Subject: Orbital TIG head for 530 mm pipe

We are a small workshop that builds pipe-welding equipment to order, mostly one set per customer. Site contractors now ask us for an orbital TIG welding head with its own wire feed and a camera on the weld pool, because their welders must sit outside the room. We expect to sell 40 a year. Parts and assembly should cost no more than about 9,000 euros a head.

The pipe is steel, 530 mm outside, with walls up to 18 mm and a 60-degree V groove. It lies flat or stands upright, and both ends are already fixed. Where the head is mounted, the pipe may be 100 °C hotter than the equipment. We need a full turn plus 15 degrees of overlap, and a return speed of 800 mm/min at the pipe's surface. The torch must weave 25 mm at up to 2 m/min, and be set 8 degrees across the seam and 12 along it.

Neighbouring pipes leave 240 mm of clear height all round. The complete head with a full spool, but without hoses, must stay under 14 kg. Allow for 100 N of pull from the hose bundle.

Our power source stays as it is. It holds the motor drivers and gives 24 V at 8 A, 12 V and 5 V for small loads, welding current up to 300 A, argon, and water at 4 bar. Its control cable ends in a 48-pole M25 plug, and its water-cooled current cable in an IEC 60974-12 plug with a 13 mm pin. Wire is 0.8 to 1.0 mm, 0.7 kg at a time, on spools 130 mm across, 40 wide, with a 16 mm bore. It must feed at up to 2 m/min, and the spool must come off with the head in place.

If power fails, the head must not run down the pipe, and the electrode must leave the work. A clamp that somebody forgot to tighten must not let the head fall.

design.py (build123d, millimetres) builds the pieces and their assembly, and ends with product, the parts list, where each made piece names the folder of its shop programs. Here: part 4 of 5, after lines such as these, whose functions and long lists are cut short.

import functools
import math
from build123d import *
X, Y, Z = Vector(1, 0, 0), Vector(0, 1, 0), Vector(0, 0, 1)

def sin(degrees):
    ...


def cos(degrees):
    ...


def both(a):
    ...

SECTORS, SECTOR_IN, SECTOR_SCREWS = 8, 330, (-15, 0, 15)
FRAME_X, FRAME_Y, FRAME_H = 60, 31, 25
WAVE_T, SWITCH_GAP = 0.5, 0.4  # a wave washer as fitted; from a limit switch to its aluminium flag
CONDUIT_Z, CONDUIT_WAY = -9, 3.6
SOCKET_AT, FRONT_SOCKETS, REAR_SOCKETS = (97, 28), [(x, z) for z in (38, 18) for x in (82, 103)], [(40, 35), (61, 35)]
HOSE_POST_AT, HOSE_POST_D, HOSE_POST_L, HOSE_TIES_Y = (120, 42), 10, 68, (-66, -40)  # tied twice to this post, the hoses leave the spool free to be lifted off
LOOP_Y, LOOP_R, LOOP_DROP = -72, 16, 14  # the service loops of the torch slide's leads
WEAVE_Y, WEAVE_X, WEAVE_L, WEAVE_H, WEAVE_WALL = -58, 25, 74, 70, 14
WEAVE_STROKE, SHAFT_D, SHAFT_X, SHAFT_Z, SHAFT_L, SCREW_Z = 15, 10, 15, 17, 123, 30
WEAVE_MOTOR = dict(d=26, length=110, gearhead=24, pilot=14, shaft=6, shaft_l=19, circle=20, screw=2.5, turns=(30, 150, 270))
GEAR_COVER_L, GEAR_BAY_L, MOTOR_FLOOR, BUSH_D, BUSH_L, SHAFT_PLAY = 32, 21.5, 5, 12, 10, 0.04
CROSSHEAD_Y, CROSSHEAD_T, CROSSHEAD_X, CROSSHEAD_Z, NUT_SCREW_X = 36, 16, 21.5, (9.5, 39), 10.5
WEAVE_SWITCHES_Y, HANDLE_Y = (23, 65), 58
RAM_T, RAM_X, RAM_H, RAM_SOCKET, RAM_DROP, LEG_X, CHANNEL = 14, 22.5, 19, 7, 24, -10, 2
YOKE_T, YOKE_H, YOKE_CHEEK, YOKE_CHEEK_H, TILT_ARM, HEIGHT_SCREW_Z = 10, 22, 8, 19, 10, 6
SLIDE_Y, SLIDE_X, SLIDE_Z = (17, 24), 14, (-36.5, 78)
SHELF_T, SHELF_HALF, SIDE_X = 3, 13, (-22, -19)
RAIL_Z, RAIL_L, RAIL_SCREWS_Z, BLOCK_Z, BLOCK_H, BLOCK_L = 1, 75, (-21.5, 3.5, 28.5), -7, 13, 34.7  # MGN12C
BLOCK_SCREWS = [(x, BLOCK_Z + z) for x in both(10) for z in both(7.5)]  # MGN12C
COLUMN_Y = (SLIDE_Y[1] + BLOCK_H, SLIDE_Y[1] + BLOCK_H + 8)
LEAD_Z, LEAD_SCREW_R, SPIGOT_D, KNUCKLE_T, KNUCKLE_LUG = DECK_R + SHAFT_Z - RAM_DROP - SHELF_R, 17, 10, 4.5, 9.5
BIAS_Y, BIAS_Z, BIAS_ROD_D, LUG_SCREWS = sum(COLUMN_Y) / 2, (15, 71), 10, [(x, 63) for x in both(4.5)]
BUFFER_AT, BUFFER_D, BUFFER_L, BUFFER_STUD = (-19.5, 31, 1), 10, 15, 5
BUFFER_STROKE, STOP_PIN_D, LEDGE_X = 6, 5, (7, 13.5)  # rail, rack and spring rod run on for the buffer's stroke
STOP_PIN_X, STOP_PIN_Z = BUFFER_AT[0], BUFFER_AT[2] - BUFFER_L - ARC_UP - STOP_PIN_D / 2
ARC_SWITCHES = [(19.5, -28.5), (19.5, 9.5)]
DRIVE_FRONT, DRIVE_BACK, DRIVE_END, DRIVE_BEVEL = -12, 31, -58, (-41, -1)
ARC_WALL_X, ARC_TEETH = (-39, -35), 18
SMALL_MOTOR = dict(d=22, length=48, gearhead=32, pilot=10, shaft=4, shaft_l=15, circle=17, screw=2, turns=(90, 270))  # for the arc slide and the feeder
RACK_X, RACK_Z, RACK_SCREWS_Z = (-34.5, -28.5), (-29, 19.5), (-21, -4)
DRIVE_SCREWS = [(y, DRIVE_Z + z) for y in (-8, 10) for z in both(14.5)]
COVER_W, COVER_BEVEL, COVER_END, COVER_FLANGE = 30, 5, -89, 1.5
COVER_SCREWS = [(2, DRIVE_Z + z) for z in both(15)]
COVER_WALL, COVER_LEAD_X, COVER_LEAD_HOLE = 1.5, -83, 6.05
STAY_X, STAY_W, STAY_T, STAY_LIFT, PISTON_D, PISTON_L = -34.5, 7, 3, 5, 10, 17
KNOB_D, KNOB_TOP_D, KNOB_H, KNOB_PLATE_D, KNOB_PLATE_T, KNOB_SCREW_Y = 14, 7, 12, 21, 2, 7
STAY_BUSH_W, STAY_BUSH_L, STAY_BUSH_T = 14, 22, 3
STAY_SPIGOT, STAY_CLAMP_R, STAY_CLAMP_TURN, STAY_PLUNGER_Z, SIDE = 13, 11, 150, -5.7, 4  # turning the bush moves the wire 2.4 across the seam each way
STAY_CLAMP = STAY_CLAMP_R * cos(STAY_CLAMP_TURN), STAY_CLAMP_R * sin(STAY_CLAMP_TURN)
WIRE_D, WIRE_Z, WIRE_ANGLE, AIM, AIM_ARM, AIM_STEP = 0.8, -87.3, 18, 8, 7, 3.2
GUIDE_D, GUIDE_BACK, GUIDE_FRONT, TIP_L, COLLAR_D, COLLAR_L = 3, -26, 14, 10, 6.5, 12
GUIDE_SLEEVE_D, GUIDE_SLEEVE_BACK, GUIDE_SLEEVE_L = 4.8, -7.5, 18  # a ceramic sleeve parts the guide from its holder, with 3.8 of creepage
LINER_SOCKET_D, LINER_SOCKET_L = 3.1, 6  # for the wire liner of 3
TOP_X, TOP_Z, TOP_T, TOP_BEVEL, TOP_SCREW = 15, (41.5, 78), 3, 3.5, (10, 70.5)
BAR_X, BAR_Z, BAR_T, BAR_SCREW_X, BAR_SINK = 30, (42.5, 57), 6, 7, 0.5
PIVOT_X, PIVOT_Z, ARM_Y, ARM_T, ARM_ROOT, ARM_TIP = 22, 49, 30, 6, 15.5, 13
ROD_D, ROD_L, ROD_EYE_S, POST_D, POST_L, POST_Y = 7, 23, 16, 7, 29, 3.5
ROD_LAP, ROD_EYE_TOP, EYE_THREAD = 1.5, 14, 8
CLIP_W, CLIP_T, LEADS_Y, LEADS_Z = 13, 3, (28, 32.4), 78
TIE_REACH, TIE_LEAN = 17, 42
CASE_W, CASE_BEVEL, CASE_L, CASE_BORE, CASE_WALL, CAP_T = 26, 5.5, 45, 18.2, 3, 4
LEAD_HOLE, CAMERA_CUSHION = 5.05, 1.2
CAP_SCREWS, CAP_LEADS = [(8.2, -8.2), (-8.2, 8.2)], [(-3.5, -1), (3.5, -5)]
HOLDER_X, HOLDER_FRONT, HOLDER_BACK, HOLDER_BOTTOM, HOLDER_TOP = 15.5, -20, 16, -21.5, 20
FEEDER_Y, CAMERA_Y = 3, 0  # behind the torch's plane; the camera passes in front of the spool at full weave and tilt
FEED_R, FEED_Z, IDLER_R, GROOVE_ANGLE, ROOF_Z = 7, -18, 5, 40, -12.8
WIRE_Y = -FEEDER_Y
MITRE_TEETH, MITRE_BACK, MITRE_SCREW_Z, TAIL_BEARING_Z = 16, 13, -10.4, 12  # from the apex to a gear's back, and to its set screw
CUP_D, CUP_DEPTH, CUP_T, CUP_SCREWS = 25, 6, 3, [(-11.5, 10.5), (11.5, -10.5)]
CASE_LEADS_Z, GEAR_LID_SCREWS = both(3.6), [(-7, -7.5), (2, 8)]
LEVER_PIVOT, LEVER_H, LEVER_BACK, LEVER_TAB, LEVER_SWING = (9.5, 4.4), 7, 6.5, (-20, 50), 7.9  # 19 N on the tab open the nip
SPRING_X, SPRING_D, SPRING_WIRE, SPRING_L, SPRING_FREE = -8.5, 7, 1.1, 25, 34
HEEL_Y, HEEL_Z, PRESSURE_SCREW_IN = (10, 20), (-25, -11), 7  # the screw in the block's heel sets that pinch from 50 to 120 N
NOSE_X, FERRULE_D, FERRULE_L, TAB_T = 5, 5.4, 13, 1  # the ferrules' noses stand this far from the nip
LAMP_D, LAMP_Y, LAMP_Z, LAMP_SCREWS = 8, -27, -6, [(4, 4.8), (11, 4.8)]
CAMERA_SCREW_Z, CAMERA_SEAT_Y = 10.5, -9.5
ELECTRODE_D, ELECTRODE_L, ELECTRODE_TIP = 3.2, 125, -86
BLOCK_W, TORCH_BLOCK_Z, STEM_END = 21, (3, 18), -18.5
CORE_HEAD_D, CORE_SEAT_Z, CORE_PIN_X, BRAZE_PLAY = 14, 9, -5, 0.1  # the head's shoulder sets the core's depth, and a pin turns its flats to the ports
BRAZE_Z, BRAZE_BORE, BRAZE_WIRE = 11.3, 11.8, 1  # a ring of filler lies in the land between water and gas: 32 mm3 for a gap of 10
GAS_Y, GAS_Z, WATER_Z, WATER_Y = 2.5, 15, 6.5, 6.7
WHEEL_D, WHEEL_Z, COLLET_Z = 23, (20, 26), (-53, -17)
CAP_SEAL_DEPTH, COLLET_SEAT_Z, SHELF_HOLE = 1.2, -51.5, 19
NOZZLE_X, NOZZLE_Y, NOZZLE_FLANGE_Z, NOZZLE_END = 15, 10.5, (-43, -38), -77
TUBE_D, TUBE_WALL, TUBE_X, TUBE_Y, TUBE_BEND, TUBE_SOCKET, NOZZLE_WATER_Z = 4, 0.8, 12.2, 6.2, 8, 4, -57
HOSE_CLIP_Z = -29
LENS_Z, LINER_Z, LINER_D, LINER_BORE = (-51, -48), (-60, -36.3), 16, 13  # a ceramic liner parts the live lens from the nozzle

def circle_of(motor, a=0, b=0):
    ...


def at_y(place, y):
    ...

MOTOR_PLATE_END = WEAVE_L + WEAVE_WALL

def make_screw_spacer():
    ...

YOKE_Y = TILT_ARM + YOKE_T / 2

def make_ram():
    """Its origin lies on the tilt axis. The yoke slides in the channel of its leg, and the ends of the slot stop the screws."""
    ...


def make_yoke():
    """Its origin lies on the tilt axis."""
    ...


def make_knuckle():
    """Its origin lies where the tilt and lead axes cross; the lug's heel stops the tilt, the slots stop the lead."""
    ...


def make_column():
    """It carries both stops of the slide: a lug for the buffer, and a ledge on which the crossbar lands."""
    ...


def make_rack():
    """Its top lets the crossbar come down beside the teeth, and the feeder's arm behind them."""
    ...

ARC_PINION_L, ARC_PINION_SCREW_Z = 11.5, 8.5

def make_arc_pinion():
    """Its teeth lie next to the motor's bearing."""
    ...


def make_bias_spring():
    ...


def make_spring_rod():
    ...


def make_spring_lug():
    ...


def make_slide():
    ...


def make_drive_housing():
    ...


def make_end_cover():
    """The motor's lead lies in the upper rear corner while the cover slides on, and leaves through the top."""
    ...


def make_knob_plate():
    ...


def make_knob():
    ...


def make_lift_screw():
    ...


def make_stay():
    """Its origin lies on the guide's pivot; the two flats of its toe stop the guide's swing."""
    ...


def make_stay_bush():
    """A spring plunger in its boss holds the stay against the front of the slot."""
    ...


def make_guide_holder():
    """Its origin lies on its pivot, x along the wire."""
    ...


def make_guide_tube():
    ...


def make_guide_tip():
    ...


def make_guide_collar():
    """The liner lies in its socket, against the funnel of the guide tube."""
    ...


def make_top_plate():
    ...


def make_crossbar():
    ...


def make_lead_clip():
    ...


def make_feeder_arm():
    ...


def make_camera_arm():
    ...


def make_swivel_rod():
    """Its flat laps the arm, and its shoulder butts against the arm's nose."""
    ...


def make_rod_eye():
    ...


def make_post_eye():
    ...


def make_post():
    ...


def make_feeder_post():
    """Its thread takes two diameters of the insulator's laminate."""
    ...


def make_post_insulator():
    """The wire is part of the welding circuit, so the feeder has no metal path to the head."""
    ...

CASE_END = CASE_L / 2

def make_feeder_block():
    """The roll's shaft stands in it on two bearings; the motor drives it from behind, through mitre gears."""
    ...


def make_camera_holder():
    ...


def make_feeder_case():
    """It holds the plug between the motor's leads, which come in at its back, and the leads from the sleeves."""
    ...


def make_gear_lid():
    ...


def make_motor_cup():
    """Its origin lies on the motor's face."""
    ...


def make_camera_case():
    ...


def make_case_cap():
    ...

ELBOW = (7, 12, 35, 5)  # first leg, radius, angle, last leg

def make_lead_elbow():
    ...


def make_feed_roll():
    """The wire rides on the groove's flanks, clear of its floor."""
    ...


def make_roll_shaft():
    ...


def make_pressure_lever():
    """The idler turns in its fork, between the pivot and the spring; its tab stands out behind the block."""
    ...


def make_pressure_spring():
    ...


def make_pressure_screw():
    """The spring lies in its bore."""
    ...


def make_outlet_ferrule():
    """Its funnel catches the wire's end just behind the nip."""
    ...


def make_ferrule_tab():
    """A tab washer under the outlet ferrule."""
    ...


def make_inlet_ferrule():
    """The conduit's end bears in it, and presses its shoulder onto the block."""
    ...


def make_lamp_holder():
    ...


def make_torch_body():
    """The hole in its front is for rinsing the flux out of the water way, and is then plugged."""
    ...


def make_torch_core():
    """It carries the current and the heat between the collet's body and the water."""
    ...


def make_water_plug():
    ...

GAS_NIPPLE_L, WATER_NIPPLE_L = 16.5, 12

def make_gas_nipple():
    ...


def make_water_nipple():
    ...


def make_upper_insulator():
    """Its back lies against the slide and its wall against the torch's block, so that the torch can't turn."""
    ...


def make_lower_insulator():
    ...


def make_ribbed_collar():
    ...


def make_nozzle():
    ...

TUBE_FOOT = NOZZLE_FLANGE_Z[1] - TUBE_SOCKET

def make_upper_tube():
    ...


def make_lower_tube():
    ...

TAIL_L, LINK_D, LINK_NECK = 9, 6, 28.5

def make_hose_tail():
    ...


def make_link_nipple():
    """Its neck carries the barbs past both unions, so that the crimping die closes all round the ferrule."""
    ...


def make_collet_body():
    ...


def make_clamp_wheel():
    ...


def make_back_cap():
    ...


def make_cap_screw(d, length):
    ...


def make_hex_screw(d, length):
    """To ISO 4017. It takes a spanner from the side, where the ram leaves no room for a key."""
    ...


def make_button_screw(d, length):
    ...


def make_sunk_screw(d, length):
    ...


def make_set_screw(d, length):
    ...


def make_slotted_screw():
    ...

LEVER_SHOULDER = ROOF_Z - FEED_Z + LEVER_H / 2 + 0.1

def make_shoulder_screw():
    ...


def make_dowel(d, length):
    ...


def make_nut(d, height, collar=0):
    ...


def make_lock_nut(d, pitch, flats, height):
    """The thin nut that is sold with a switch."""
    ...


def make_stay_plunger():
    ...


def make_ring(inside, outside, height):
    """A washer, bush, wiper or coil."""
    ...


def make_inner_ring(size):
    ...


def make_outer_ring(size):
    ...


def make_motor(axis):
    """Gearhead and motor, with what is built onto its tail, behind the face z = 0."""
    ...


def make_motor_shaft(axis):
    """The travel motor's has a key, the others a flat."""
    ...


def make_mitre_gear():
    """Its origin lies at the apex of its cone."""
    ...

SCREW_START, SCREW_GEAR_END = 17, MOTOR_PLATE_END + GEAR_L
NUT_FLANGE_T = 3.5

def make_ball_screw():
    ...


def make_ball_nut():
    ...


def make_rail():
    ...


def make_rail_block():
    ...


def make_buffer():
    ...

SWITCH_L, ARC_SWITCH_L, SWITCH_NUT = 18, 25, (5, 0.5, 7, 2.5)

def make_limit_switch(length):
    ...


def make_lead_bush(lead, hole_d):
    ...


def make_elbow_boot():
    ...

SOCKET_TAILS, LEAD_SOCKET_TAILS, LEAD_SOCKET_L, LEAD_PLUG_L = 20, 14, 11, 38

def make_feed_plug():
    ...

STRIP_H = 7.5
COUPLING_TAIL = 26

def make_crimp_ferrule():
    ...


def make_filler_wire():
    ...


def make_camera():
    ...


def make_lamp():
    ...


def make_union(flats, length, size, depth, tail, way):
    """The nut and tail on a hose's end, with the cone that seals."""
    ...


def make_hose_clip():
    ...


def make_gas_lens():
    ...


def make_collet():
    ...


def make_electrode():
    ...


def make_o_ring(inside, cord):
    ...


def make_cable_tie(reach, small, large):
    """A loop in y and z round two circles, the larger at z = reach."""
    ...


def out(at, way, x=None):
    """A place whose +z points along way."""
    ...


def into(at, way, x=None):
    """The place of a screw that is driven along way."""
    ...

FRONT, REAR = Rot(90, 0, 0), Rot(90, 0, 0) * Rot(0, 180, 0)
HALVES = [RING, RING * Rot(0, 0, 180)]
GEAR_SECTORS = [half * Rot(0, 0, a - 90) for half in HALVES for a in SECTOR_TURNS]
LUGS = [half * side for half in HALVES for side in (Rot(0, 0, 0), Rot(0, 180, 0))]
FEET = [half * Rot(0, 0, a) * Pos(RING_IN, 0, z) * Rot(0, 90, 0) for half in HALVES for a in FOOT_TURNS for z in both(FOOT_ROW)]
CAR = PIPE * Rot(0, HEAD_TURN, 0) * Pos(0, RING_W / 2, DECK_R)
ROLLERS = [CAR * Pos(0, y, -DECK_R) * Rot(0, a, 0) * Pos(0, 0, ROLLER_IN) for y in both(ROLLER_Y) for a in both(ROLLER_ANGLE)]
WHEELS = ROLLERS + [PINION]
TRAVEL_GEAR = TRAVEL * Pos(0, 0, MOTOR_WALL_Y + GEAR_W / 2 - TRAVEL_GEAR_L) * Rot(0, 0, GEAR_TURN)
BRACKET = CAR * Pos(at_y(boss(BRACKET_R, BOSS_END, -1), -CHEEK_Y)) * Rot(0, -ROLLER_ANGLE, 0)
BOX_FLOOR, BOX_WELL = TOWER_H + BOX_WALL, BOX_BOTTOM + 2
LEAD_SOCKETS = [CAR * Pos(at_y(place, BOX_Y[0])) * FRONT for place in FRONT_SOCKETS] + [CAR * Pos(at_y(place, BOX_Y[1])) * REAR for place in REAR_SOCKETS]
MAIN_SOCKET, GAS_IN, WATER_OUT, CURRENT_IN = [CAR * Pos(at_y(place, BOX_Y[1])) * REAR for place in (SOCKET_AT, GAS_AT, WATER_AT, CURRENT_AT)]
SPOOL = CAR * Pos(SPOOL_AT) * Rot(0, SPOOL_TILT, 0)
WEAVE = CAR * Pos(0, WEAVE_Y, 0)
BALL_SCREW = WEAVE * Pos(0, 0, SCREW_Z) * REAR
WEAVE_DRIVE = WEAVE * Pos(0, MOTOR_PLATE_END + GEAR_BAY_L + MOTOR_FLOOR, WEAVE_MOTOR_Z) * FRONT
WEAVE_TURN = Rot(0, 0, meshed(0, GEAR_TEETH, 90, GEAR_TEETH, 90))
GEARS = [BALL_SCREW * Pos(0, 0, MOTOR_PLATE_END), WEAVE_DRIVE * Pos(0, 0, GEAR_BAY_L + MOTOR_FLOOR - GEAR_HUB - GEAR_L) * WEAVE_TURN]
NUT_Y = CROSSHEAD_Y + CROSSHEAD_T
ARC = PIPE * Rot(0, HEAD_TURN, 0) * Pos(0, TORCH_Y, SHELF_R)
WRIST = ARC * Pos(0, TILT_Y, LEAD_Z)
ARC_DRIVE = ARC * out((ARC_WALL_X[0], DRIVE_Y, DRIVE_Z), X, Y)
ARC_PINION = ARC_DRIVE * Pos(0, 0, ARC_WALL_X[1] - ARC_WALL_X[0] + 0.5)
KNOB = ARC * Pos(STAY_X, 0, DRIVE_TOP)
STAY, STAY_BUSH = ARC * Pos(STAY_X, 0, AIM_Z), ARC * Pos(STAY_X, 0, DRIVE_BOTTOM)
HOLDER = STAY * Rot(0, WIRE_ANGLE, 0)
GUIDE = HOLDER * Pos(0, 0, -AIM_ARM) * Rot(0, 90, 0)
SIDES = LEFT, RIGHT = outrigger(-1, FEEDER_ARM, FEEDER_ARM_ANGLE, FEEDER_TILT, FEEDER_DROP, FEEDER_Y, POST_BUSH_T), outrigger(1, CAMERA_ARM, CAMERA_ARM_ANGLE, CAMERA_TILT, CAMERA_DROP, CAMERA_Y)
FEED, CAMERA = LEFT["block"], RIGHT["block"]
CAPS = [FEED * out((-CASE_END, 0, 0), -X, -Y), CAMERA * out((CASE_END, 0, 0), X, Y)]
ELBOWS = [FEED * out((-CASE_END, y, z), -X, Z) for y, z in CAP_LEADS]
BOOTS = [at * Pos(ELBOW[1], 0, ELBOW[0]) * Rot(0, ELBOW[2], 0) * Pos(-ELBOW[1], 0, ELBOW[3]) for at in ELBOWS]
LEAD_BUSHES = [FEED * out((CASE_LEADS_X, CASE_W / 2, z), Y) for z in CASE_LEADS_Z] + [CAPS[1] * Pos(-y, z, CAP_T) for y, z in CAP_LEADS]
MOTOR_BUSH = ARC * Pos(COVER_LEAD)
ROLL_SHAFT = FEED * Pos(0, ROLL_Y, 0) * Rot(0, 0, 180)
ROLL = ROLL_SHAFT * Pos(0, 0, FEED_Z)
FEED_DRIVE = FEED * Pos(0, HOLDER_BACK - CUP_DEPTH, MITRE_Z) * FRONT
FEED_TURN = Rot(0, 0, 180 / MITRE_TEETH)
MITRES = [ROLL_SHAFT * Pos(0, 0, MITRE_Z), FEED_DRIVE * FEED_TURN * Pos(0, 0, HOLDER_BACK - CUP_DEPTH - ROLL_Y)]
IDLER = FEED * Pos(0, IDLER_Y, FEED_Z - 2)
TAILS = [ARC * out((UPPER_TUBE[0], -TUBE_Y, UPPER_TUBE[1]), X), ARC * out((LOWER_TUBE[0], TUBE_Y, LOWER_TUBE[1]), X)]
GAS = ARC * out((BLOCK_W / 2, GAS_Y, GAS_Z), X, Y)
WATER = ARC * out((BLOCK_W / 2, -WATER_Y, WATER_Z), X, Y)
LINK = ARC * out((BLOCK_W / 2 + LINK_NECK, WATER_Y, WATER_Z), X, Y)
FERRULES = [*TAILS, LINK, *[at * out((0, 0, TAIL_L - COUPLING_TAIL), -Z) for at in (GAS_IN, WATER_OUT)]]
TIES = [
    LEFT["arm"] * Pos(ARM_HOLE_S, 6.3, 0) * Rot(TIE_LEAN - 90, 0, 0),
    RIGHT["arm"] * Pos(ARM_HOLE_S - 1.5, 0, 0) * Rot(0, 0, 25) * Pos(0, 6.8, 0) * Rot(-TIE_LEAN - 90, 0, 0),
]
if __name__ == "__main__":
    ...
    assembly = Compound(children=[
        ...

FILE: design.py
        BALL_SCREW * make_ball_screw(),  # Ball screw-1
        BALL_SCREW * Pos(0, 0, NUT_Y) * make_ball_nut(),  # Ball nut-1
        *[BALL_SCREW * Pos(x, 0, NUT_Y + NUT_FLANGE_T) * make_cap_screw(3, 10) for x in both(NUT_SCREW_X)],  # Ball nut screw
        *[BALL_SCREW * Pos(0, 0, y) * make_inner_ring(696) for y in (WEAVE_L, MOTOR_PLATE_END - 5)],  # Screw bearing inner
        *[BALL_SCREW * Pos(0, 0, y) * make_outer_ring(696) for y in (WEAVE_L, MOTOR_PLATE_END - 5)],  # Screw bearing outer
        BALL_SCREW * Pos(0, 0, WEAVE_L + 5) * make_screw_spacer(),  # Screw spacer-1
        BALL_SCREW * Pos(0, 0, SCREW_GEAR_END) * make_nut(5, 2.5),  # Screw lock nut-1
        WEAVE_DRIVE * make_motor("weave"),  # Weave motor-1
        WEAVE_DRIVE * WEAVE_TURN * make_motor_shaft("weave"),  # Weave motor shaft-1
        *[WEAVE_DRIVE * Pos(x, y, MOTOR_FLOOR) * make_cap_screw(2.5, 10) for x, y in circle_of(WEAVE_MOTOR)],  # Weave motor screw
        *[WEAVE * out((CROSSHEAD_X + SWITCH_GAP, y, SCREW_Z), X) * make_limit_switch(SWITCH_L) for y in WEAVE_SWITCHES_Y],  # Limit switch
        *[WEAVE * out((WEAVE_X, y, SCREW_Z), X) * make_lock_nut(*SWITCH_NUT) for y in WEAVE_SWITCHES_Y],  # Switch nut
        WRIST * make_ram(),  # Ram-1
        *[WRIST * into((x, YOKE_Y - RAM_T / 2 + 0.05, RAM_DROP), Y) * make_sunk_screw(5, 16) for x in both(SHAFT_X)],  # Yoke screw
        WRIST * make_yoke(),  # Yoke-1
        *[WRIST * out((-RAM_X, YOKE_Y, z), -X) * make_ring(5.3, 10, 1) for z in both(HEIGHT_SCREW_Z)],  # Height washer
        *[WRIST * into((-RAM_X - 1, YOKE_Y, z), X) * make_cap_screw(5, 20) for z in both(HEIGHT_SCREW_Z)],  # Height screw
        WRIST * make_knuckle(),  # Knuckle-1
        WRIST * out((-YOKE_CHEEK, 0, 0), -X) * make_ring(6.4, 12, 1.6),  # Tilt washer-1
        WRIST * into((-YOKE_CHEEK - 1.6, 0, 0), X) * make_cap_screw(6, 20),  # Tilt screw-1
        *[ARC * out((0, COLUMN_Y[1] + KNUCKLE_T, LEAD_Z + z), Y) * make_ring(5.3, 10, 1) for z in both(LEAD_SCREW_R)],  # Lead washer
        *[ARC * into((0, COLUMN_Y[1] + KNUCKLE_T + 1, LEAD_Z + z), -Y) * make_hex_screw(5, 12) for z in both(LEAD_SCREW_R)],  # Lead screw bolt

        ARC * make_column(),  # Column-1
        ARC * Pos(BUFFER_AT) * make_buffer(),  # Arc buffer-1
        ARC * make_rack(),  # Rack-1
        *[ARC * into((sum(RACK_X) / 2, COLUMN_Y[1] - 3, z), -Y) * make_cap_screw(3, 10) for z in RACK_SCREWS_Z],  # Rack screw
        *[ARC * out(at_y(place, SLIDE_Y[1] + SWITCH_GAP), Y) * make_limit_switch(ARC_SWITCH_L) for place in ARC_SWITCHES],  # Arc switch
        *[ARC * out(at_y(place, COLUMN_Y[1]), Y, Z) * make_lock_nut(*SWITCH_NUT) for place in ARC_SWITCHES],  # Switch nut
        ARC * Pos(0, SLIDE_Y[1], 0) * make_rail(),  # Rail-1
        ARC * Pos(0, SLIDE_Y[1], 0) * make_rail_block(),  # Rail block-1
        *[ARC * into(at_y(place, COLUMN_Y[1] - 3), -Y) * make_button_screw(3, 8) for place in BLOCK_SCREWS],  # Block screw
        *[ARC * into((0, SLIDE_Y[1] + 3.5, z), -Y) * make_cap_screw(3, 10) for z in RAIL_SCREWS_Z],  # Rail screw
        ARC * make_slide(),  # Slide-1
        ARC * out((STOP_PIN_X, SLIDE_Y[0], STOP_PIN_Z), Y) * make_dowel(STOP_PIN_D, 18),  # Arc stop-1
        ARC * make_spring_lug(),  # Spring lug-1
        *[ARC * into(at_y(place, SLIDE_Y[1] + 5), -Y) * make_cap_screw(3, 10) for place in LUG_SCREWS],  # Spring lug screw
        ARC * Pos(0, BIAS_Y, BIAS_Z[0]) * make_bias_spring(),  # Bias spring-1
        ARC * Pos(0, BIAS_Y, BIAS_Z[0]) * make_spring_rod(),  # Spring rod-1
        ARC * make_drive_housing(),  # Drive housing-1
        *[ARC * into((SIDE_X[1], y, z), -X) * make_button_screw(3, 8) for y, z in DRIVE_SCREWS],  # Housing screw
        ARC_DRIVE * make_motor("small"),  # Arc motor-1
        ARC_DRIVE * make_motor_shaft("small"),  # Arc motor shaft-1
        *[ARC_DRIVE * Pos(x, y, ARC_WALL_X[1] - ARC_WALL_X[0] - 0.05) * make_sunk_screw(2, 8) for x, y in circle_of(SMALL_MOTOR)],  # Arc motor screw
        ARC_PINION * make_arc_pinion(),  # Arc pinion-1
        ARC_PINION * into((5.5, 0, ARC_PINION_SCREW_Z), -X) * make_set_screw(3, 4),  # Pinion set screw-1
        ARC * make_end_cover(),  # End cover-1
        *[ARC * into((DRIVE_END - COVER_FLANGE, y, z), X) * make_cap_screw(2.5, 6) for y, z in COVER_SCREWS],  # Cover screw
        MOTOR_BUSH * make_lead_bush(4, COVER_LEAD_HOLE),  # Motor bush-1
        KNOB * make_knob_plate(),  # Knob plate-1
        *[KNOB * Pos(0, y, KNOB_PLATE_T - 0.05) * make_sunk_screw(2.5, 6) for y in both(KNOB_SCREW_Y)],  # Knob plate screw
        KNOB * Pos(0, 0, -2 - WAVE_T) * make_ring(4.3, 9, WAVE_T),  # Knob washer-1
        KNOB * make_lift_screw(),  # Lift screw-1
        KNOB * Pos(0, 0, KNOB_PLATE_T + 0.1) * make_knob(),  # Knob-1
        KNOB * into((0, 6, KNOB_PLATE_T + 3.1), -Y) * make_set_screw(2.5, 4),  # Knob set screw-1
        STAY * make_stay(),  # Stay-1
        STAY_BUSH * make_stay_bush(),  # Stay bush-1
        STAY_BUSH * into((*STAY_CLAMP, -STAY_BUSH_T), Z) * make_button_screw(3, 8),  # Stay bush screw-1
        STAY_BUSH * out((0, STAY_T / 2, STAY_PLUNGER_Z), Y) * make_stay_plunger(),  # Stay plunger-1
        HOLDER * make_guide_holder(),  # Guide holder-1
        HOLDER * out((0, -STAY_T / 2 - 2.5, 0), -Y) * make_ring(3.2, 7, WAVE_T),  # Aim washer-1
        HOLDER * into((0, -STAY_T / 2 - 3, 0), Y) * make_button_screw(3, 6),  # Aim screw-1
        HOLDER * into((0, GUIDE_SLEEVE_D / 2 + 3, -AIM_ARM), -Y) * make_set_screw(2.5, 3),  # Guide set screw-1
        GUIDE * make_guide_tube(),  # Guide tube-1
        GUIDE * Pos(0, 0, GUIDE_SLEEVE_BACK) * make_ring(GUIDE_D + 0.2, GUIDE_SLEEVE_D, GUIDE_SLEEVE_L),  # Guide sleeve-1
        GUIDE * Pos(0, 0, GUIDE_FRONT - 3) * make_guide_tip(),  # Guide tip-1
        GUIDE * Pos(0, 0, GUIDE_BACK - LINER_SOCKET_L) * make_guide_collar(),  # Guide collar-1

        ARC * Pos(0, SLIDE_Y[0], 0) * FRONT * make_top_plate(),  # Top plate-1
        *[ARC * into((x, SLIDE_Y[0] - TOP_T + 0.05, TOP_SCREW[1]), Y) * make_sunk_screw(2.5, 8) for x in both(TOP_SCREW[0])],  # Top plate screw
        ARC * make_lead_clip(),  # Lead clip-1
        ARC * Pos(0, sum(SLIDE_Y) / 2, SLIDE_Z[1] + CLIP_T - 0.05) * make_sunk_screw(2.5, 8),  # Clip screw-1
        ARC * make_crossbar(),  # Crossbar-1
        *[ARC * into((x, ARM_Y, PIVOT_Z + 2), -Y) * make_cap_screw(4, 12) for x in both(BAR_SCREW_X)],  # Crossbar screw
        *[ARC * out((x, SLIDE_Y[1] + BAR_SINK, PIVOT_Z), -Y) * make_ring(5.3, 10, 1) for x in both(PIVOT_X)],  # Arm washer
        *[ARC * into((x, SLIDE_Y[1] + BAR_SINK - 1, PIVOT_Z), Y) * make_cap_screw(5, 12) for x in both(PIVOT_X)],  # Arm screw
        LEFT["arm"] * make_feeder_arm(),  # Feeder arm-1
        RIGHT["arm"] * make_camera_arm(),  # Camera arm-1
        *[side["rod"] * make_swivel_rod() for side in SIDES],  # Swivel rod
        *[side["rod"] * into((0, ROD_LAP + ARM_T, 0.3), -Y) * make_cap_screw(3, 10) for side in SIDES],  # Rod screw
        *[side["rod_eye"] * make_rod_eye() for side in SIDES],  # Rod eye
        *[side["rod_eye"] * into((0, 0, -ROD_D / 2 - 5), Z) * make_set_screw(4, 5) for side in SIDES],  # Eye set screw
        *[side["rod_eye"] * Pos(0, 0, ROD_EYE_TOP) * make_nut(EYE_THREAD, 4) for side in SIDES],  # Eye nut
        *[side["post_eye"] * make_post_eye() for side in SIDES],  # Post eye
        *[side["post_eye"] * into((POST_D / 2 + 5, 0, 0), -X) * make_cap_screw(4, 5) for side in SIDES],  # Post screw
        LEFT["post"] * make_feeder_post(),  # Feeder post-1
        RIGHT["post"] * make_post(),  # Post-1

        FEED * make_feeder_block(),  # Feeder block-1
        FEED * Pos(0, POST_Y - FEEDER_Y, HOLDER_TOP) * make_post_insulator(),  # Post insulator-1
        FEED * make_feeder_case(),  # Feeder case-1
        FEED * Pos(-HOLDER_X, 0, 0) * make_feed_plug(),  # Feed plug-1
        FEED * make_gear_lid(),  # Gear lid-1
        *[FEED * into((CASE_END - 0.05, y, z), -X) * make_sunk_screw(2.5, 12) for y, z in GEAR_LID_SCREWS],  # Gear lid screw
        FEED_DRIVE * make_motor_cup(),  # Motor cup-1
        *[FEED_DRIVE * into((x, y, -CUP_DEPTH - CUP_T), Z) * make_cap_screw(3, 8) for x, y in CUP_SCREWS],  # Cup screw
        FEED_DRIVE * make_motor("small"),  # Feed motor-1
        FEED_DRIVE * FEED_TURN * make_motor_shaft("small"),  # Feed motor shaft-1
        *[FEED_DRIVE * Pos(x, y, CUP_T - 0.05) * make_sunk_screw(2, 8) for x, y in circle_of(SMALL_MOTOR)],  # Feed motor screw
        *[at * make_mitre_gear() for at in MITRES],  # Mitre gear
        *[at * into((4.5, 0, MITRE_SCREW_Z), -X) * make_set_screw(2.5, 3) for at in MITRES],  # Mitre set screw
        ROLL_SHAFT * make_roll_shaft(),  # Roll shaft-1
        ROLL_SHAFT * Pos(0, 0, ROOF_Z) * make_inner_ring(696),  # Roll bearing inner-1
        ROLL_SHAFT * Pos(0, 0, ROOF_Z) * make_outer_ring(696),  # Roll bearing outer-1
        ROLL_SHAFT * Pos(0, 0, TAIL_BEARING_Z) * make_inner_ring(683),  # Tail bearing inner-1
        ROLL_SHAFT * Pos(0, 0, TAIL_BEARING_Z) * make_outer_ring(683),  # Tail bearing outer-1
        ROLL * make_feed_roll(),  # Feed roll-1
        ROLL * into((6.5, 0, 2.6), -X) * make_set_screw(2.5, 5),  # Roll set screw-1
        FEED * make_pressure_lever(),  # Pressure lever-1
        FEED * into((*LEVER_PIVOT, ROOF_Z - LEVER_SHOULDER), Z) * make_shoulder_screw(),  # Lever screw-1
        IDLER * make_inner_ring(623),  # Idler inner-1
        IDLER * make_outer_ring(623),  # Idler outer-1
        IDLER * Pos(0, 0, -2) * make_dowel(3, 8),  # Idler pin-1
        FEED * out((SPRING_X, LEVER_BACK + 3.3, FEED_Z), -Y) * make_dowel(4, 8),  # Spring pin-1
        FEED * out((SPRING_X, LEVER_BACK, FEED_Z), Y) * make_pressure_spring(),  # Pressure spring-1
        FEED * out((SPRING_X, HEEL_Y[1] - PRESSURE_SCREW_IN, FEED_Z), Y) * make_pressure_screw(),  # Pressure screw-1
        FEED * out((0, WIRE_Y, FEED_Z), X) * make_filler_wire(),  # Filler wire-1
        FEED * out((HOLDER_X, WIRE_Y, FEED_Z), X, Y) * make_ferrule_tab(),  # Ferrule tab-1
        FEED * out((HOLDER_X + TAB_T, WIRE_Y, FEED_Z), X) * make_outlet_ferrule(),  # Outlet ferrule-1
        FEED * out((-HOLDER_X, WIRE_Y, FEED_Z), -X) * make_inlet_ferrule(),  # Inlet ferrule-1
        FEED * make_lamp_holder(),  # Lamp holder-1
        *[FEED * into((x, HOLDER_FRONT - 1.95, z), Y) * make_sunk_screw(2.5, 8) for x, z in LAMP_SCREWS],  # Lamp screw
        FEED * out((6, LAMP_Y, LAMP_Z), -X) * make_lamp(),  # Lamp-1
        *[at * make_case_cap() for at in CAPS],  # Case cap
        *[CAPS[0] * Pos(-y, z, CAP_T) * make_cap_screw(2, 16) for y, z in CAP_SCREWS],  # Case screw
        *[CAPS[1] * Pos(-y, z, CAP_T) * make_cap_screw(2, 8) for y, z in CAP_SCREWS],  # Cap screw
        *[at * make_lead_elbow() for at in ELBOWS],  # Lead elbow
        *[at * make_elbow_boot() for at in BOOTS],  # Elbow boot
        *[at * make_lead_bush(3, LEAD_HOLE) for at in LEAD_BUSHES],  # Lead bush
        CAMERA * make_camera_holder(),  # Camera holder-1
        CAMERA * make_camera_case(),  # Camera case-1
        CAMERA * out((CASE_WALL - CASE_END + CAMERA_CUSHION / 2, 0, 0), X) * make_o_ring(15, 1.5),  # Camera O-ring-1
        CAMERA * out((CASE_WALL - CASE_END + CAMERA_CUSHION, 0, 0), X) * make_camera(),  # Camera-1
        CAMERA * into((0, CAMERA_SEAT_Y - 12, CAMERA_SCREW_Z), Y, (cos(40), 0, -sin(40))) * make_slotted_screw(),  # Camera screw-1

        ARC * make_torch_body(),  # Torch body-1
        ARC * make_torch_core(),  # Torch core-1
        ARC * Pos(0, 0, BRAZE_Z) * make_o_ring(BRAZE_BORE, BRAZE_WIRE),  # Braze ring-1
        ARC * out((CORE_PIN_X, 0, WATER_Z), -X) * make_dowel(2, 6),  # Core pin-1
        ARC * out((-WATER_Y, -BLOCK_W / 2, WATER_Z), Y) * make_water_plug(),  # Water plug-1
        ARC * out((TUBE_X - 0.7, NOZZLE_Y, NOZZLE_WATER_Z), -Y) * make_water_plug(),  # Water plug-2
        GAS * make_gas_nipple(),  # Gas nipple-1
        GAS * Pos(0, 0, GAS_NIPPLE_L - 5) * make_union(8, 6.5, 6, 5, 5.5, 2.5),  # Gas union-1
        WATER * make_water_nipple(),  # Water nipple-1
        WATER * Pos(0, 0, WATER_NIPPLE_L - 5.5) * make_union(10, 10, 8, 5.5, 8, 3),  # Water union-1
        LINK * make_link_nipple(),  # Link nipple-1
        ARC * make_upper_insulator(),  # Upper insulator-1
        ARC * make_lower_insulator(),  # Lower insulator-1
        ARC * make_ribbed_collar(),  # Ribbed collar-1
        ARC * make_nozzle(),  # Nozzle-1
        ARC * Pos(0, 0, LINER_Z[0]) * make_ring(LINER_BORE, LINER_D - 0.1, LINER_Z[1] - LINER_Z[0]),  # Nozzle liner-1
        ARC * Pos(TUBE_X, -TUBE_Y, TUBE_FOOT) * make_upper_tube(),  # Upper tube-1
        ARC * Pos(TUBE_X, TUBE_Y, TUBE_FOOT) * make_lower_tube(),  # Lower tube-1
        *[at * make_hose_tail() for at in TAILS],  # Hose tail
        *[at * make_crimp_ferrule() for at in FERRULES],  # Crimp ferrule
        ARC * Pos(0, 0, HOSE_CLIP_Z) * make_hose_clip(),  # Hose clip-1
        ARC * make_collet_body(),  # Collet body-1
        ARC * make_gas_lens(),  # Gas lens-1
        ARC * make_collet(),  # Collet-1
        ARC * Pos(0, 0, ELECTRODE_TIP) * make_electrode(),  # Electrode-1
        ARC * Pos(0, 0, (TORCH_BLOCK_Z[1] + WHEEL_Z[0]) / 2) * make_o_ring(8, 2.5),  # O-ring-1
        ARC * make_clamp_wheel(),  # Clamp wheel-1
        ARC * Pos(0, 0, WHEEL_Z[1] - CAP_SEAL_DEPTH / 2) * make_o_ring(5, 1.5),  # Cap O-ring-1
        ARC * Pos(0, 0, WHEEL_Z[1]) * make_back_cap(),  # Back cap-1
        TIES[0] * make_cable_tie(TIE_REACH, 3.8, 9),  # White cable tie-1
        TIES[1] * make_cable_tie(TIE_REACH, 3.8, 9),  # Cable tie-1
    ])

    def threads(part):
        found = []
        for f in part.features:
            if f["kind"] == "tap":
                found.append({"male": False, "d": f["d"], "pitch": f["pitch"], "from": tuple(f["at"]), "to": tuple(f["at"] + f["way"] * f["depth"])})
            elif f["kind"] == "thread":
                found.append({"male": True, "d": f["d"], "pitch": f["pitch"], "from": (0, 0, f["tip"]), "to": (0, 0, f["end"])})
        return {"threads": found} if found else {}

    def made(material, finish, *names):
        folders = {name: name.lower().replace(" ", "_") for name in names}
        return {name: {"folder": folder, "material": material, "finish": finish, **threads(globals()["make_" + folder]())} for name, folder in folders.items()}

    def standard(size, *names):
        return {name: {"bought": size, "finish": "stainless steel"} for name in names}

    def unit(name, finish, grams, part=None, **more):
        return {"bought": name, "finish": finish, "grams": grams, **(threads(part) if part else {}), **more}

    def some(name, *numbers):
        return [f"{name}-{n}" for n in numbers]

    def each(name, count):
        return some(name, *range(1, count + 1))

    def one(*names):
        return [name + "-1" for name in names]

    def spot(frame, at=(0, 0, 0)):
        return (frame * Pos(at)).position

    def toward(frame, way):
        return spot(frame, way) - spot(frame)

    def joint(name, kind, on, moves, frame, axis, at=(0, 0, 0), **more):
        return {"name": name, "type": kind, "on": on, "moves": moves, "at": spot(frame, at), "axis": toward(frame, axis), **more}

    def put(copies, frame=None, way=None, travel=40):
        copies = [copies] if isinstance(copies, str) else copies
        return {"put": copies, **({"from": toward(frame, way), "travel": travel} if frame else {})}

    def led(copy, frame, *moves):
        return {"put": [copy], "path": [toward(frame, move) for move in moves]}

    def group(name, steps, *placing):
        return [{"group": name, "steps": steps}, put("@" + name, *placing)]

    def bearing(name, n):
        return [f"{name} inner-{n}", f"{name} outer-{n}"]

    def ring_half(h):
        steps = [put(f"Ring half-{h + 1}")]
        for k in range(4 * h, 4 * h + 4):
            steps += [put(f"Gear sector-{k + 1}", GEAR_SECTORS[k], Y, 20), *[put(f"Sector screw-{3 * k + n}", GEAR_SECTORS[k] * Rot(0, 0, a), -Y, 20) for n, a in enumerate(SECTOR_SCREWS, 1)]]
        for k in range(12 * h, 12 * h + 12, 2):
            steps += [put(some(name, k + 1, k + 2), FEET[k], way, 45) for name, way in (("Foot springs", -Z), ("Foot sleeve", -Z), ("Foot screw", Z))]
            for n in (k + 1, k + 2):
                steps += group(f"foot {n}", [put(f"Foot pin-{n}"), put(f"Foot nut-{n}", FEET[k], Z, 20)], FEET[k], -Z, 30)
        for k in (2 * h, 2 * h + 1):
            steps += [put(f"Joint lug-{k + 1}", LUGS[k], -X), put(some("Lug screw", 2 * k + 1, 2 * k + 2), LUGS[k], -X)]
        steps += [put(f"Swing bolt-{h + 1}", HALVES[h], -X), put(f"Hinge pin-{h + 1}", HALVES[h], Z), put(some("Ring dowel", 2 * h + 1, 2 * h + 2), HALVES[h], -Y, 20)]
        return group(f"ring half {h + 1}", steps, HALVES[h], Y, 350)

    def wheel(name, k):
        return [put(name), put(bearing("Wheel bearing", 2 * k + 1), WHEELS[k], -Z, 15), put(f"Spacer-{k + 1}", WHEELS[k], Z, 15), put(bearing("Wheel bearing", 2 * k + 2), WHEELS[k], Z, 15)]

    def rollers(*which):
        steps = []
        for k in which:
            parts = [*wheel(f"Roller-{k + 1}", k), put(f"Roller axle-{k + 1}", ROLLERS[k], -Z, 60), put(f"Axle spacer-{k + 1}", ROLLERS[k], Z, 50), put(f"Axle shim-{k + 1}", ROLLERS[k], Z, 50)]
            top = f"Axle washer-{k + 1}" if k < 2 else f"Eccentric bush-{k - 1}"
            steps += [*group(f"roller {k + 1}", parts, ROLLERS[k], -Z, 50), put(top, ROLLERS[k], Z, 45), put(f"Axle nut-{k + 1}", ROLLERS[k], Z, 15)]
        return steps

    def swivel(k, arm, block):
        side, n = SIDES[k], k + 1
        eyes = [put(f"Post eye-{n}"), put(f"Eye nut-{n}", ARC, Y, 20), put(f"Rod eye-{n}", ARC, Y, 20)]
        steps = [put(arm), put(f"Swivel rod-{n}", ARC, -Y, 20), put(f"Rod screw-{n}", ARC, Y, 20), *group(f"swivel {n}", eyes, side["rod"], Z, 30), put(f"Eye set screw-{n}", ARC, Y, 20)]
        steps += [*group(f"block {n}", [*block, put(one("Feeder post", "Post")[k], side["block"], Z, 20)], side["block"], -Z, 40), put(f"Post screw-{n}", side["post_eye"], X, 20)]
        return [*group(f"outrigger {n}", steps, ARC, Y, 70), put(f"Arm washer-{n}", ARC, -Y), put(f"Arm screw-{n}", ARC, -Y)]

    weave_steps = [
        put("Weave housing-1"), put(some("Shaft bush", 1, 2), CAR, -Y, 20), put(each("Wiper", 2), CAR, -Y, 10), put(each("Limit switch", 2), CAR, X, 20), put(some("Switch nut", 1, 2), CAR, X, 20),
        put(one("Weave dowel", "Weave diamond pin"), CAR, Y, 15),
        *group("weave drive", [
            put("Motor plate-1"), put(some("Shaft bush", 3, 4), CAR, Y, 20), put(bearing("Screw bearing", 1), CAR, -Y, 15), put("Screw spacer-1", CAR, Y, 15), put(bearing("Screw bearing", 2), CAR, Y, 15),
            *group("crosshead", [put("Crosshead-1"), put("Weave stop-1", CAR, -Y, 15), put(one("Ball screw", "Ball nut"), CAR, Y, 50), put(each("Ball nut screw", 2), CAR, Y, 20)], CAR, -Y, 50),
            put("Drive gear-1", CAR, Y, 25), put("Gear set screw-1", GEARS[0], X, 15), put("Screw lock nut-1", CAR, Y, 10),
        ], CAR, Y, 70),
        put(each("Weave shaft", 2), CAR, -Y, 110), put(each("Shaft set screw", 2), CAR, Z, 55),
        *group("weave motor", [
            put("Gear cover-1"), put(one("Weave motor", "Weave motor shaft"), CAR, Y, 40), put(each("Weave motor screw", 3), CAR, -Y, 35),
            *group("motor gear", [put("Drive gear-2"), put("Gear set screw-2", GEARS[1], X, 15)], CAR, -Y, 30),
        ], CAR, Y, 40),
        put(each("Weave tie screw", 4), CAR, Y, 60), put("Ram-1", CAR, -Y, 20), put(each("Yoke screw", 2), CAR, -Y, 30),
        put("Yoke-1", CAR, X, 40), put(each("Height washer", 2), CAR, -X, 10), put(each("Height screw", 2), CAR, -X, 30), put("Handle-1", CAR, Z, 20),
    ]
    box_steps = [
        put("Junction box-1"), put("Inclinometer-1", CAR, Z, 45), put(each("Sensor screw", 2), CAR, -Z, 15), put(each("Lead socket", 4), CAR, -Y, 20), put(some("Lead socket", 5, 6), CAR, Y, 20), put("Socket-1", CAR, Y, 25),
        put("Terminal strip-1", CAR, Z), put(each("Strip screw", 2), CAR, Z), put("Brake relay-1", CAR, Z), put("Hose plate-1", CAR, X, 20), put(each("Hose plate screw", 4), CAR, X, 20),
        *group("gas coupling", [put("Coupling-1"), put("Crimp ferrule-4", CAR, -Y, 12)], CAR, Y, 30), *group("water coupling", [put("Water coupling-1"), put("Crimp ferrule-5", CAR, -Y, 12)], CAR, Y, 30),
        put("Current socket-1", CAR, Y, 30), put("Hose post-1", CAR, -Y, 15),
    ]
    carriage_steps = [
        put("Frame-1"), put(one("Cheek dowel", "Cheek diamond pin"), CAR, -Y, 15), put(each("Guide pin", 2), CAR, Y, 15),
        put("Spacer-6", CAR, -Z, 20), *group("pinion", wheel("Travel pinion-1", 4), CAR, -Z, 30), put("Pinion axle-1", CAR, -Y, 55),
        put(one("Travel motor", "Travel motor shaft"), CAR, Y, 40), put(each("Travel motor screw", 4), CAR, -Y, 55),
        {"group": "travel gear", "steps": [put("Travel gear-1"), put(bearing("Gear bearing", 1), CAR, -Y, 10)]}, led("@travel gear", CAR, Y * -12.3, Z * 35), put("Stub axle-1", CAR, -Y, 35), put("Key set screw-1", TRAVEL_GEAR, Y, 25),
        *group("front cheek", [put("Front cheek-1"), *rollers(0, 1), put("Roller guard-1", CAR, -Y, 10), put("Guard screw-1", CAR, -Y, 15), put("Conduit bracket-1", BRACKET, -X, 10), put("Bracket screw-1", BRACKET, -X, 20)], CAR, -Y, 20),
        put(each("Cheek screw", 2), CAR, -Y, 30), put("Conduit screw-1", CAR, -Y, 20),
        *group("tether", [put("Tether eye-1"), put("Tether nut-1", CAR, -Z, 20)], CAR, Z, 20),
        *group("weave slide", weave_steps, CAR, Z, 60), put(each("Weave foot screw", 4), CAR, -Z, 35),
        *group("box", box_steps, CAR, X, 45), put(each("Box screw", 3), CAR, Z), put("Box lid-1", CAR, Z, 30), put(each("Lid screw", 4), CAR, Z, 15),
        *group("spool holder", [put("Spool arm-1"), put("Spindle-1", SPOOL, Z, 15), put("Spindle washer-1", SPOOL, -Z, 10), put("Spindle screw-1", SPOOL, -Z, 20)], CAR, -Y, 20),
        put(each("Spool arm screw", 2), CAR, -Y, 35),
    ]
    latch_steps = [
        *group("rear cheek", [put("Rear cheek-1"), *rollers(2, 3), put("Latch springs-1", CAR, Y, 10), put("Latch screw-1", CAR, Y, 45), put("Latch clip-1", CAR, -Z, 20)], CAR, Y, 160),
        *group("catch", [put("Catch plate-1"), put(one("Catch", "Catch pin"), CAR, Z, 20)], CAR, Z, 20), put(each("Catch screw", 2), CAR, Z, 25),
    ]
    drive_steps = [
        put("Drive housing-1"), put(one("Arc motor", "Arc motor shaft"), ARC, -X, 40), put(each("Arc motor screw", 2), ARC, X, 25), put("Arc pinion-1", ARC, X, 20), put("Pinion set screw-1", ARC, Y, 20),
        put("End cover-1", ARC, -X, 35), put(each("Cover screw", 2), ARC, -X, 40), put("Motor bush-1", MOTOR_BUSH, Z, 10),
        put("Stay-1", ARC, -Z, 30), put("Stay bush-1", ARC, -Z, 70), put("Stay bush screw-1", ARC, -Z, 15), put("Stay plunger-1", ARC, Y, 15),
        put("Knob washer-1", ARC, Z, 10), put("Lift screw-1", ARC, Z, 30), put("Knob plate-1", ARC, Z, 15), put(each("Knob plate screw", 2), ARC, Z, 15), put("Knob-1", ARC, Z, 15), put("Knob set screw-1", ARC, Y, 12),
    ]
    feeder_steps = [
        put("Feeder block-1"), put("Post insulator-1", FEED, Z, 15),
        *group("roll shaft", [put("Roll shaft-1"), put(bearing("Roll bearing", 1), FEED, Z, 30), put("Mitre gear-1", FEED, Z, 25), put("Mitre set screw-1", MITRES[0], X, 8), put(bearing("Tail bearing", 1), FEED, Z, 8)], FEED, -Z, 45),
        put("Feed roll-1", FEED, -Z, 15), put("Roll set screw-1", FEED, -X, 25),
        *group("feed motor", [put("Motor cup-1"), put(one("Feed motor", "Feed motor shaft"), FEED, Y, 30), put(each("Feed motor screw", 2), FEED, -Y, 20), put("Mitre gear-2", FEED, -Y, 15), put("Mitre set screw-2", MITRES[1], X, 8)], FEED, Y, 30),
        put(each("Cup screw", 2), FEED, Y, 12), put("Gear lid-1", FEED, X, 10), put(each("Gear lid screw", 2), FEED, X, 15), put("Feed plug-1", FEED, -X, 10),
        *group("feeder case", [put("Feeder case-1"), put(some("Lead bush", 1, 2), FEED, Y, 8)], FEED, -X, 15),
        *group("feeder cap", [put("Case cap-1"), put(each("Lead elbow", 2), FEED, -X, 8), put(each("Elbow boot", 2), BOOTS[0], Z, 8)], FEED, -X, 10), put(each("Case screw", 2), FEED, -X, 20),
        *group("lever", [put("Pressure lever-1"), put(bearing("Idler", 1), FEED, -Y, 15), put("Idler pin-1", FEED, -Z, 10), put("Spring pin-1", FEED, Y, 10)], FEED, -Z, 15), put("Lever screw-1", FEED, -Z, 15),
        put("Pressure spring-1", FEED, Y, 30), put("Pressure screw-1", FEED, Y, 25),
        put("Ferrule tab-1", FEED, X, 10), put("Outlet ferrule-1", FEED, X, 15), put("Inlet ferrule-1", FEED, -X, 15), put("Filler wire-1", FEED, -X, 55),
        put("Lamp holder-1", FEED, -Y, 10), put(each("Lamp screw", 2), FEED, -Y, 20), put("Lamp-1", FEED, -X, 15),
    ]
    camera_steps = [
        put("Camera holder-1"),
        *group("camera case", [put("Camera case-1"), put("Camera O-ring-1", CAMERA, X, 50), put("Camera-1", CAMERA, X, 50), put("Case cap-2", CAMERA, X, 10), put(each("Cap screw", 2), CAMERA, X, 10)], CAMERA, X, 50),
        put("Camera screw-1", CAMERA, -Y, 20), put(some("Lead bush", 3, 4), CAMERA, X, 10),
    ]
    arc_steps = [
        put("Slide-1"), put(one("Rail", "Rail block"), ARC, Y, 20), put("Rail screw-3", ARC, Y, 25),
        *[put(f"Rail screw-{n}", ARC, Y, 25) | {"aside": {"Rail block-1": toward(ARC, Z * 34)}} for n in (1, 2)], put("Arc stop-1", ARC, Y, 15),
        *group("arc drive", drive_steps, ARC, -X, 20), put(each("Housing screw", 4), ARC, X, 12),
        put("Crossbar-1", ARC, Y, 15), put(each("Crossbar screw", 2), ARC, Y, 20), put("Top plate-1", ARC, -Y, 10), put(each("Top plate screw", 2), ARC, -Y, 15),
        put("Spring lug-1", ARC, Y, 15), put(each("Spring lug screw", 2), ARC, Y, 30), put("Lead clip-1", ARC, Z, 15), put("Clip screw-1", ARC, Z, 15),
        *group("column", [put("Column-1"), put("Arc buffer-1", ARC, -Z, 15), put("Rack-1", ARC, -Y, 20), put(each("Rack screw", 2), ARC, Y, 20), put(each("Arc switch", 2), ARC, Y, 25), put(some("Switch nut", 3, 4), ARC, Y, 10)], ARC, Y, 30), put(each("Block screw", 4), ARC, Y, 20),
        put("Bias spring-1", ARC, Y, 20), put("Spring rod-1", ARC, Z, 80),
        put("Knuckle-1", ARC, Y, 15), put(each("Lead washer", 2), ARC, Y, 10), put(each("Lead screw bolt", 2), ARC, Y, 20),
    ]
    torch_steps = [
        led("Upper insulator-1", ARC, Z * 7, Y * -35),
        *group("torch body", [
            put("Torch body-1"), *group("torch core", [put("Torch core-1"), {"put": one("Braze ring"), "in_place": "wound"}], ARC, Z, 55), put("Core pin-1", ARC, -X, 10),
            put("Water plug-1", ARC, -Y, 8), put(one("Gas nipple", "Water nipple", "Link nipple"), ARC, X, 10), put("Crimp ferrule-3", ARC, X, 12),
        ], ARC, Z, 125),
        put("Lower insulator-1", ARC, -Z), put("Ribbed collar-1", ARC, -Z, 30),
        *group("collet body", [put("Collet body-1"), put("Gas lens-1", ARC, -Z, 15)], ARC, -Z, 20),
        *group("nozzle", [
            put("Nozzle-1"), put("Water plug-2", ARC, Y, 8), put(one("Upper tube", "Lower tube"), ARC, Z, 25), put(each("Hose tail", 2), ARC, X, 10), put(each("Crimp ferrule", 2), ARC, X, 12),
            put("Nozzle liner-1", ARC, Z, 45), put("Hose clip-1", ARC, Z, 25),
        ], ARC, -Z, 45),
        put("Collet-1", ARC, Z, 140), put("Electrode-1", ARC, Z, 170), put("O-ring-1", ARC, Z, 65), put("Clamp wheel-1", ARC, Z, 100), put("Cap O-ring-1", ARC, Z, 25), put("Back cap-1", ARC, Z, 60),
        put("Water union-1", ARC, X, 15), put("Gas union-1", ARC, X, 15),
        *group("wire guide", [
            put("Guide holder-1"), *group("guide tube", [put("Guide tube-1"), put("Guide sleeve-1", GUIDE, Z, 30)], GUIDE, Z, 40), put("Guide set screw-1", ARC, Y, 8), put("Guide tip-1", GUIDE, Z, 8), put("Guide collar-1", GUIDE, -Z, 12),
        ], ARC, -Y, 20),
        put("Aim washer-1", ARC, -Y, 5), put("Aim screw-1", ARC, -Y, 12),
    ]

    TRAVEL_UNIT = "geared DC motor 24 V 20 W, 32 mm, heavy-duty planetary 531:1 with keyed shaft of 8, with holding brake and encoder"
    WEAVE_UNIT = "geared DC motor 24 V 10 W, 26 mm, planetary 5:1, with holding brake and encoder"
    SMALL_UNIT = "geared flat brushless motor 24 V 5 W, 22 mm, planetary 104:1, with Hall sensors"
    ARC_UNIT, FEED_UNIT = SMALL_UNIT + " and a long lead", SMALL_UNIT + " and two short leads"
    CATCH_UNIT = "index plunger M10 x 1 with knob, pin 5, sprung with 8 N"
    SCREW_UNIT, RAIL_UNIT = "ball screw 8 x 2 with flanged nut and machined end", "miniature linear rail MGN12C, 75 long"
    BRIGHT, PALE, GREY, CREAM, DARK = "aluminium", "#e6e8dc paint", "#cdd0cc paint", "#f1efdc paint", "blackened steel"
    WHEEL_BODIES = ["roller 1", "roller 2", "roller 3", "roller 4", "pinion"]

    def slid(*points):
        return [("torch slide", ARC, p) for p in points]

    def fixed(*points, frame=CAR):
        return [("carriage", frame, p) for p in points]

    def on(frame, *points, body="torch slide"):
        return [(body, frame, p) for p in points]

    def cable(d, finish, *legs):
        """A smooth run through points (body, frame, place); a fourth to sixth number is the direction there."""
        stops = [stop for leg in legs for stop in leg]
        at = [spot(frame, p[:3]) for _, frame, p in stops]
        ways = [toward(frame, p[3:]) if p[3:] else (at[min(k + 1, len(at) - 1)] - at[k]).normalized() + (at[k] - at[max(k - 1, 0)]).normalized() if 0 < k < len(at) - 1 else at[max(k, 1)] - at[max(k, 1) - 1] for k, (_, frame, p) in enumerate(stops)]
        return {"d": d, "finish": finish, "through": [[body, p, way.normalized()] for (body, _, _), p, way in zip(stops, at, ways)]}

    def beside(leg, dy=0, dz=0):
        return [(body, frame, (p[0], p[1] + dy, p[2] + dz, *p[3:])) for body, frame, p in leg]

    def held(*points):
        """Places near the torch that stay with the carriage."""
        return fixed(*points, frame=ARC)

    def sleeved(core, d, first, last):
        """A hose, and the woven sleeve over it from one of its points to another."""
        return core, {"d": d, "finish": SLEEVE, "through": core["through"][first : last + 1]}

    def hose(d, start, run, turn, coupling):
        """From the torch, along the hose post at an angle round it, and on to a coupling."""
        reach = (HOSE_POST_D + d) / 2
        tied = fixed(*[(HOSE_POST_AT[0] + reach * cos(turn), y, HOSE_POST_AT[1] + reach * sin(turn), 0, 1, 0) for y in HOSE_TIES_Y])
        return cable(d, LEAD_FINISH, start, run, tied, coupling)

    def nose(frame, z, body="torch slide"):
        return on(frame, (0, 0, z, 0, 0, 1), body=body)

    def to_plug(k, dx=0):
        end = LEAD_SOCKET_L + LEAD_PLUG_L
        return fixed((dx, 0, end + 6, 0, 0, -1), (dx, 0, end, 0, 0, -1), frame=LEAD_SOCKETS[k])

    def looped(k, dx=0):
        """One free turn before a front plug: the slack for arc length, weave, height, tilt and lead together."""
        (x, z), radius = FRONT_SOCKETS[k], LOOP_R + dx
        turn = [(x - LOOP_R + radius * cos(a), LOOP_Y + radius * sin(a), z + LOOP_DROP * (1 - a / 360), -sin(a), cos(a), -0.15 * (0 < a < 360)) for a in range(0, 361, 45)]
        return fixed(*turn) + to_plug(k, dx)

    def in_box(start, *between, pole):
        return start + fixed(*between) + fixed((*pole, -SOCKET_TAILS, 0, 0, 1), frame=MAIN_SOCKET)

    def behind(k):
        return fixed((0, 0, -LEAD_SOCKET_TAILS, 0, 0.9 * (k in (2, 3)), -1), frame=LEAD_SOCKETS[k])

    def from_elbow(k):
        first, radius, angle, last = ELBOW
        end = (radius * (1 - cos(angle)) + last * sin(angle), 0, first + radius * sin(angle) + last * cos(angle))
        return on(ELBOWS[k], (0, 0, -2, 0, 0, 1), (0, 0, first, 0, 0, 1), (*end, sin(angle), 0, cos(angle))) + on(BOOTS[k], (0, 0, 4, 0, 0, 1))

    SLEEVE, LEAD_FINISH = "#2c2b30 fabric", "black rubber"
    FRONT_RUN = slid((-165, 10, -2), (-150, 16, 12), (-130, 24, 28), (-107, 34, 42), (-77, 42, 52), (-41, 45.5, 61), (-14, 56, 67), (8, 56, 67), (37, 45.5, 60), (68, 44, 48)) + held((96, 54, 37))
    REAR_RUN = slid((-173, 22, 2), (-162, 30, 24), (-147, 40, 42), (-128, 48, 53), (-99, 54, 56), (-70, 60, 62), (-21, 68, 72), (30, 66, 72), (66, 57, 58)) + held((100, 60, 43))
    CAMERA_RUN = slid((130, 8, -2), (110, 25, 5), (96, 35, 28), (74, 20, 32), (50, 17, 29, -1, 0.3, -0.5))
    CAMERA_BACK = slid((43, 28, 15), (58, 44, 10)) + held((91, 57, 19))
    CLIPPED = [slid((-42, y + 12, 66), (-24, y + 3, 76), (-CLIP_W / 2, y, LEADS_Z, 1, 0, 0), (CLIP_W / 2, y, LEADS_Z, 1, 0, 0), (24, y + 8, 71), (40, y + 15, 59), (62, y + 24, 47)) for y in LEADS_Y]
    LAMP_RUN = on(FEED, (-4, LAMP_Y, LAMP_Z, -1, 0, 0), (-24, -22, -6), (-42, -6, -2))
    CURRENT_RUN = slid((59, -9, 7), (87, -17, 9), (119, -19, 11), (145, 0, 18)) + held((147, 37, 40))
    GAS_RUN = slid((62, -3, 21), (86, -18, 23), (109, -20, 25), (139, 1, 39)) + held((130, 47, 39, -0.25, 1, 0))
    RETURN_RUN = slid((54, 3, -21), (74, -7, -15), (96, -19, -4), (124, -17, 1), (144, 10, 10)) + held((137, 42, 18))
    LINK_RUN = on(ARC * Pos(112, 9, 14) * Rot(40, 0, 0), *[(23 * sin(a), 23 * cos(a), 0, cos(a), -sin(a), 0) for a in range(0, 181, 30)]) + slid((82, -9, -5), (58, -7, -11))
    EARTH_RUN = slid((67, 55, 1), (51, 34, -4), (54, 0, -2), (68, -19, -3), (92, -13, 3), (112, 13, 9)) + held((127, 58, 28))
    CONDUIT_Y, FEED_TAIL = -FRAME_Y - CONDUIT_WAY / 2, HOLDER_BACK - CUP_DEPTH + SMALL_MOTOR["length"]
    POST_TIE = [(-8, 0), (-8, 9), (-4, 12), (5, 13.5), (9.5, 8), (7, 0), (3.5, -8), (-4, -12), (-8, -8), (-8, 0)]
    STRIP_TOP = BOX_FLOOR + STRIP_H

    # Supply, all from the welding power source through the socket and the three couplings; the drivers sit in the power source.
    #   24 V, 8 A: travel (2 A peak, plug 6) and weave (1.2 A, plug 5) on PWM servo drivers, each with its brake (0.2 A, on when dead); arc length (0.8 A, plug 1)
    #     and wire feed (0.8 A, plug 2) on brushless servo drivers; the lamp (plug 1), the arc's two switches (plug 3) and the weave's two, which end in the box.
    #   12 V, 0.1 A: camera (plug 4). 5 V, 0.2 A: two encoders and two sets of Hall sensors, screened in the motors' leads, and the inclinometer, which gives travel its datum.
    #   The socket has 43 of its 48 poles in use: motors 10, brakes 2, brake relay 1, encoders 8, Hall sensors 6, switches 4, camera 3, inclinometer 2, lamp 1, supplies 4, earth and screen 2.
    #   Welding current, 300 A at 10 to 16 V: in the water-cooled hose on the shrouded socket; the work lead returns from the pipe. The source reads the arc's voltage there.
    #   The arc is struck by touch and lift, so the torch sees 80 V at most. Each rail is fused in the power source.
    #   The filler wire is part of that circuit: spool, conduit, feeder and guide are insulated from the earthed head. The feed motor's windings and sensors and the lamp
    #     are insulated from their cases, and their screens are earthed in the box only.
    #   The pendant's stop button drops the source's contactor: that cuts the arc and the 24 V, and the two brakes close. The brake relay (24 V, 10 mA) drops too and shorts
    #     the arc motor's windings, so the bias spring eases the torch off the work, onto its buffer.
    cables = [
        # Water and welding current, the link from the torch's body to its nozzle, the return, and argon: each in a woven sleeve, folded over for slack.
        *sleeved(hose(9, nose(WATER, WATER_NIPPLE_L + 12.5), CURRENT_RUN, 62, nose(CURRENT_IN, -COUPLING_TAIL, "carriage")), 19, 0, 5),
        *sleeved(cable(7, LEAD_FINISH, nose(LINK, TAIL_L), LINK_RUN, on(TAILS[0], (0, 0, TAIL_L, 0, 0, -1))), 12, 0, 10),
        *sleeved(hose(7, nose(TAILS[1], TAIL_L), RETURN_RUN, 242, nose(WATER_OUT, -COUPLING_TAIL, "carriage")), 12, 0, 6),
        hose(7, nose(GAS, GAS_NIPPLE_L + 9.5), GAS_RUN, 118, nose(GAS_IN, -COUPLING_TAIL, "carriage")),
        cable(15, SLEEVE, slid((36, 1, 16.5, 1, 0, 0)), GAS_RUN),
        cable(3.5, "black plastic", on(ARC * Pos(110, 0, 15) * Rot(0, -22, 0), *[(0, y, z) for y, z in ((-9, -21), (-21, -21), (-30, -6), (-28, 11), (-20, 17), (3, 17), (27, 17), (32, 9), (14, -8), (-4, -20), (-7, -31))])),
        *[cable(1.5, "black plastic", fixed(*[(x, 0, z) for x, z in POST_TIE], frame=CAR * Pos(at_y(HOSE_POST_AT, y)))) for y in HOSE_TIES_Y],
        cable(3, "black plastic", slid(*[(19, y, z) for y, z in ((47, 62), (46, 72), (55, 77), (68, 80), (74, 72), (63, 60), (54, 57), (47, 62))])),
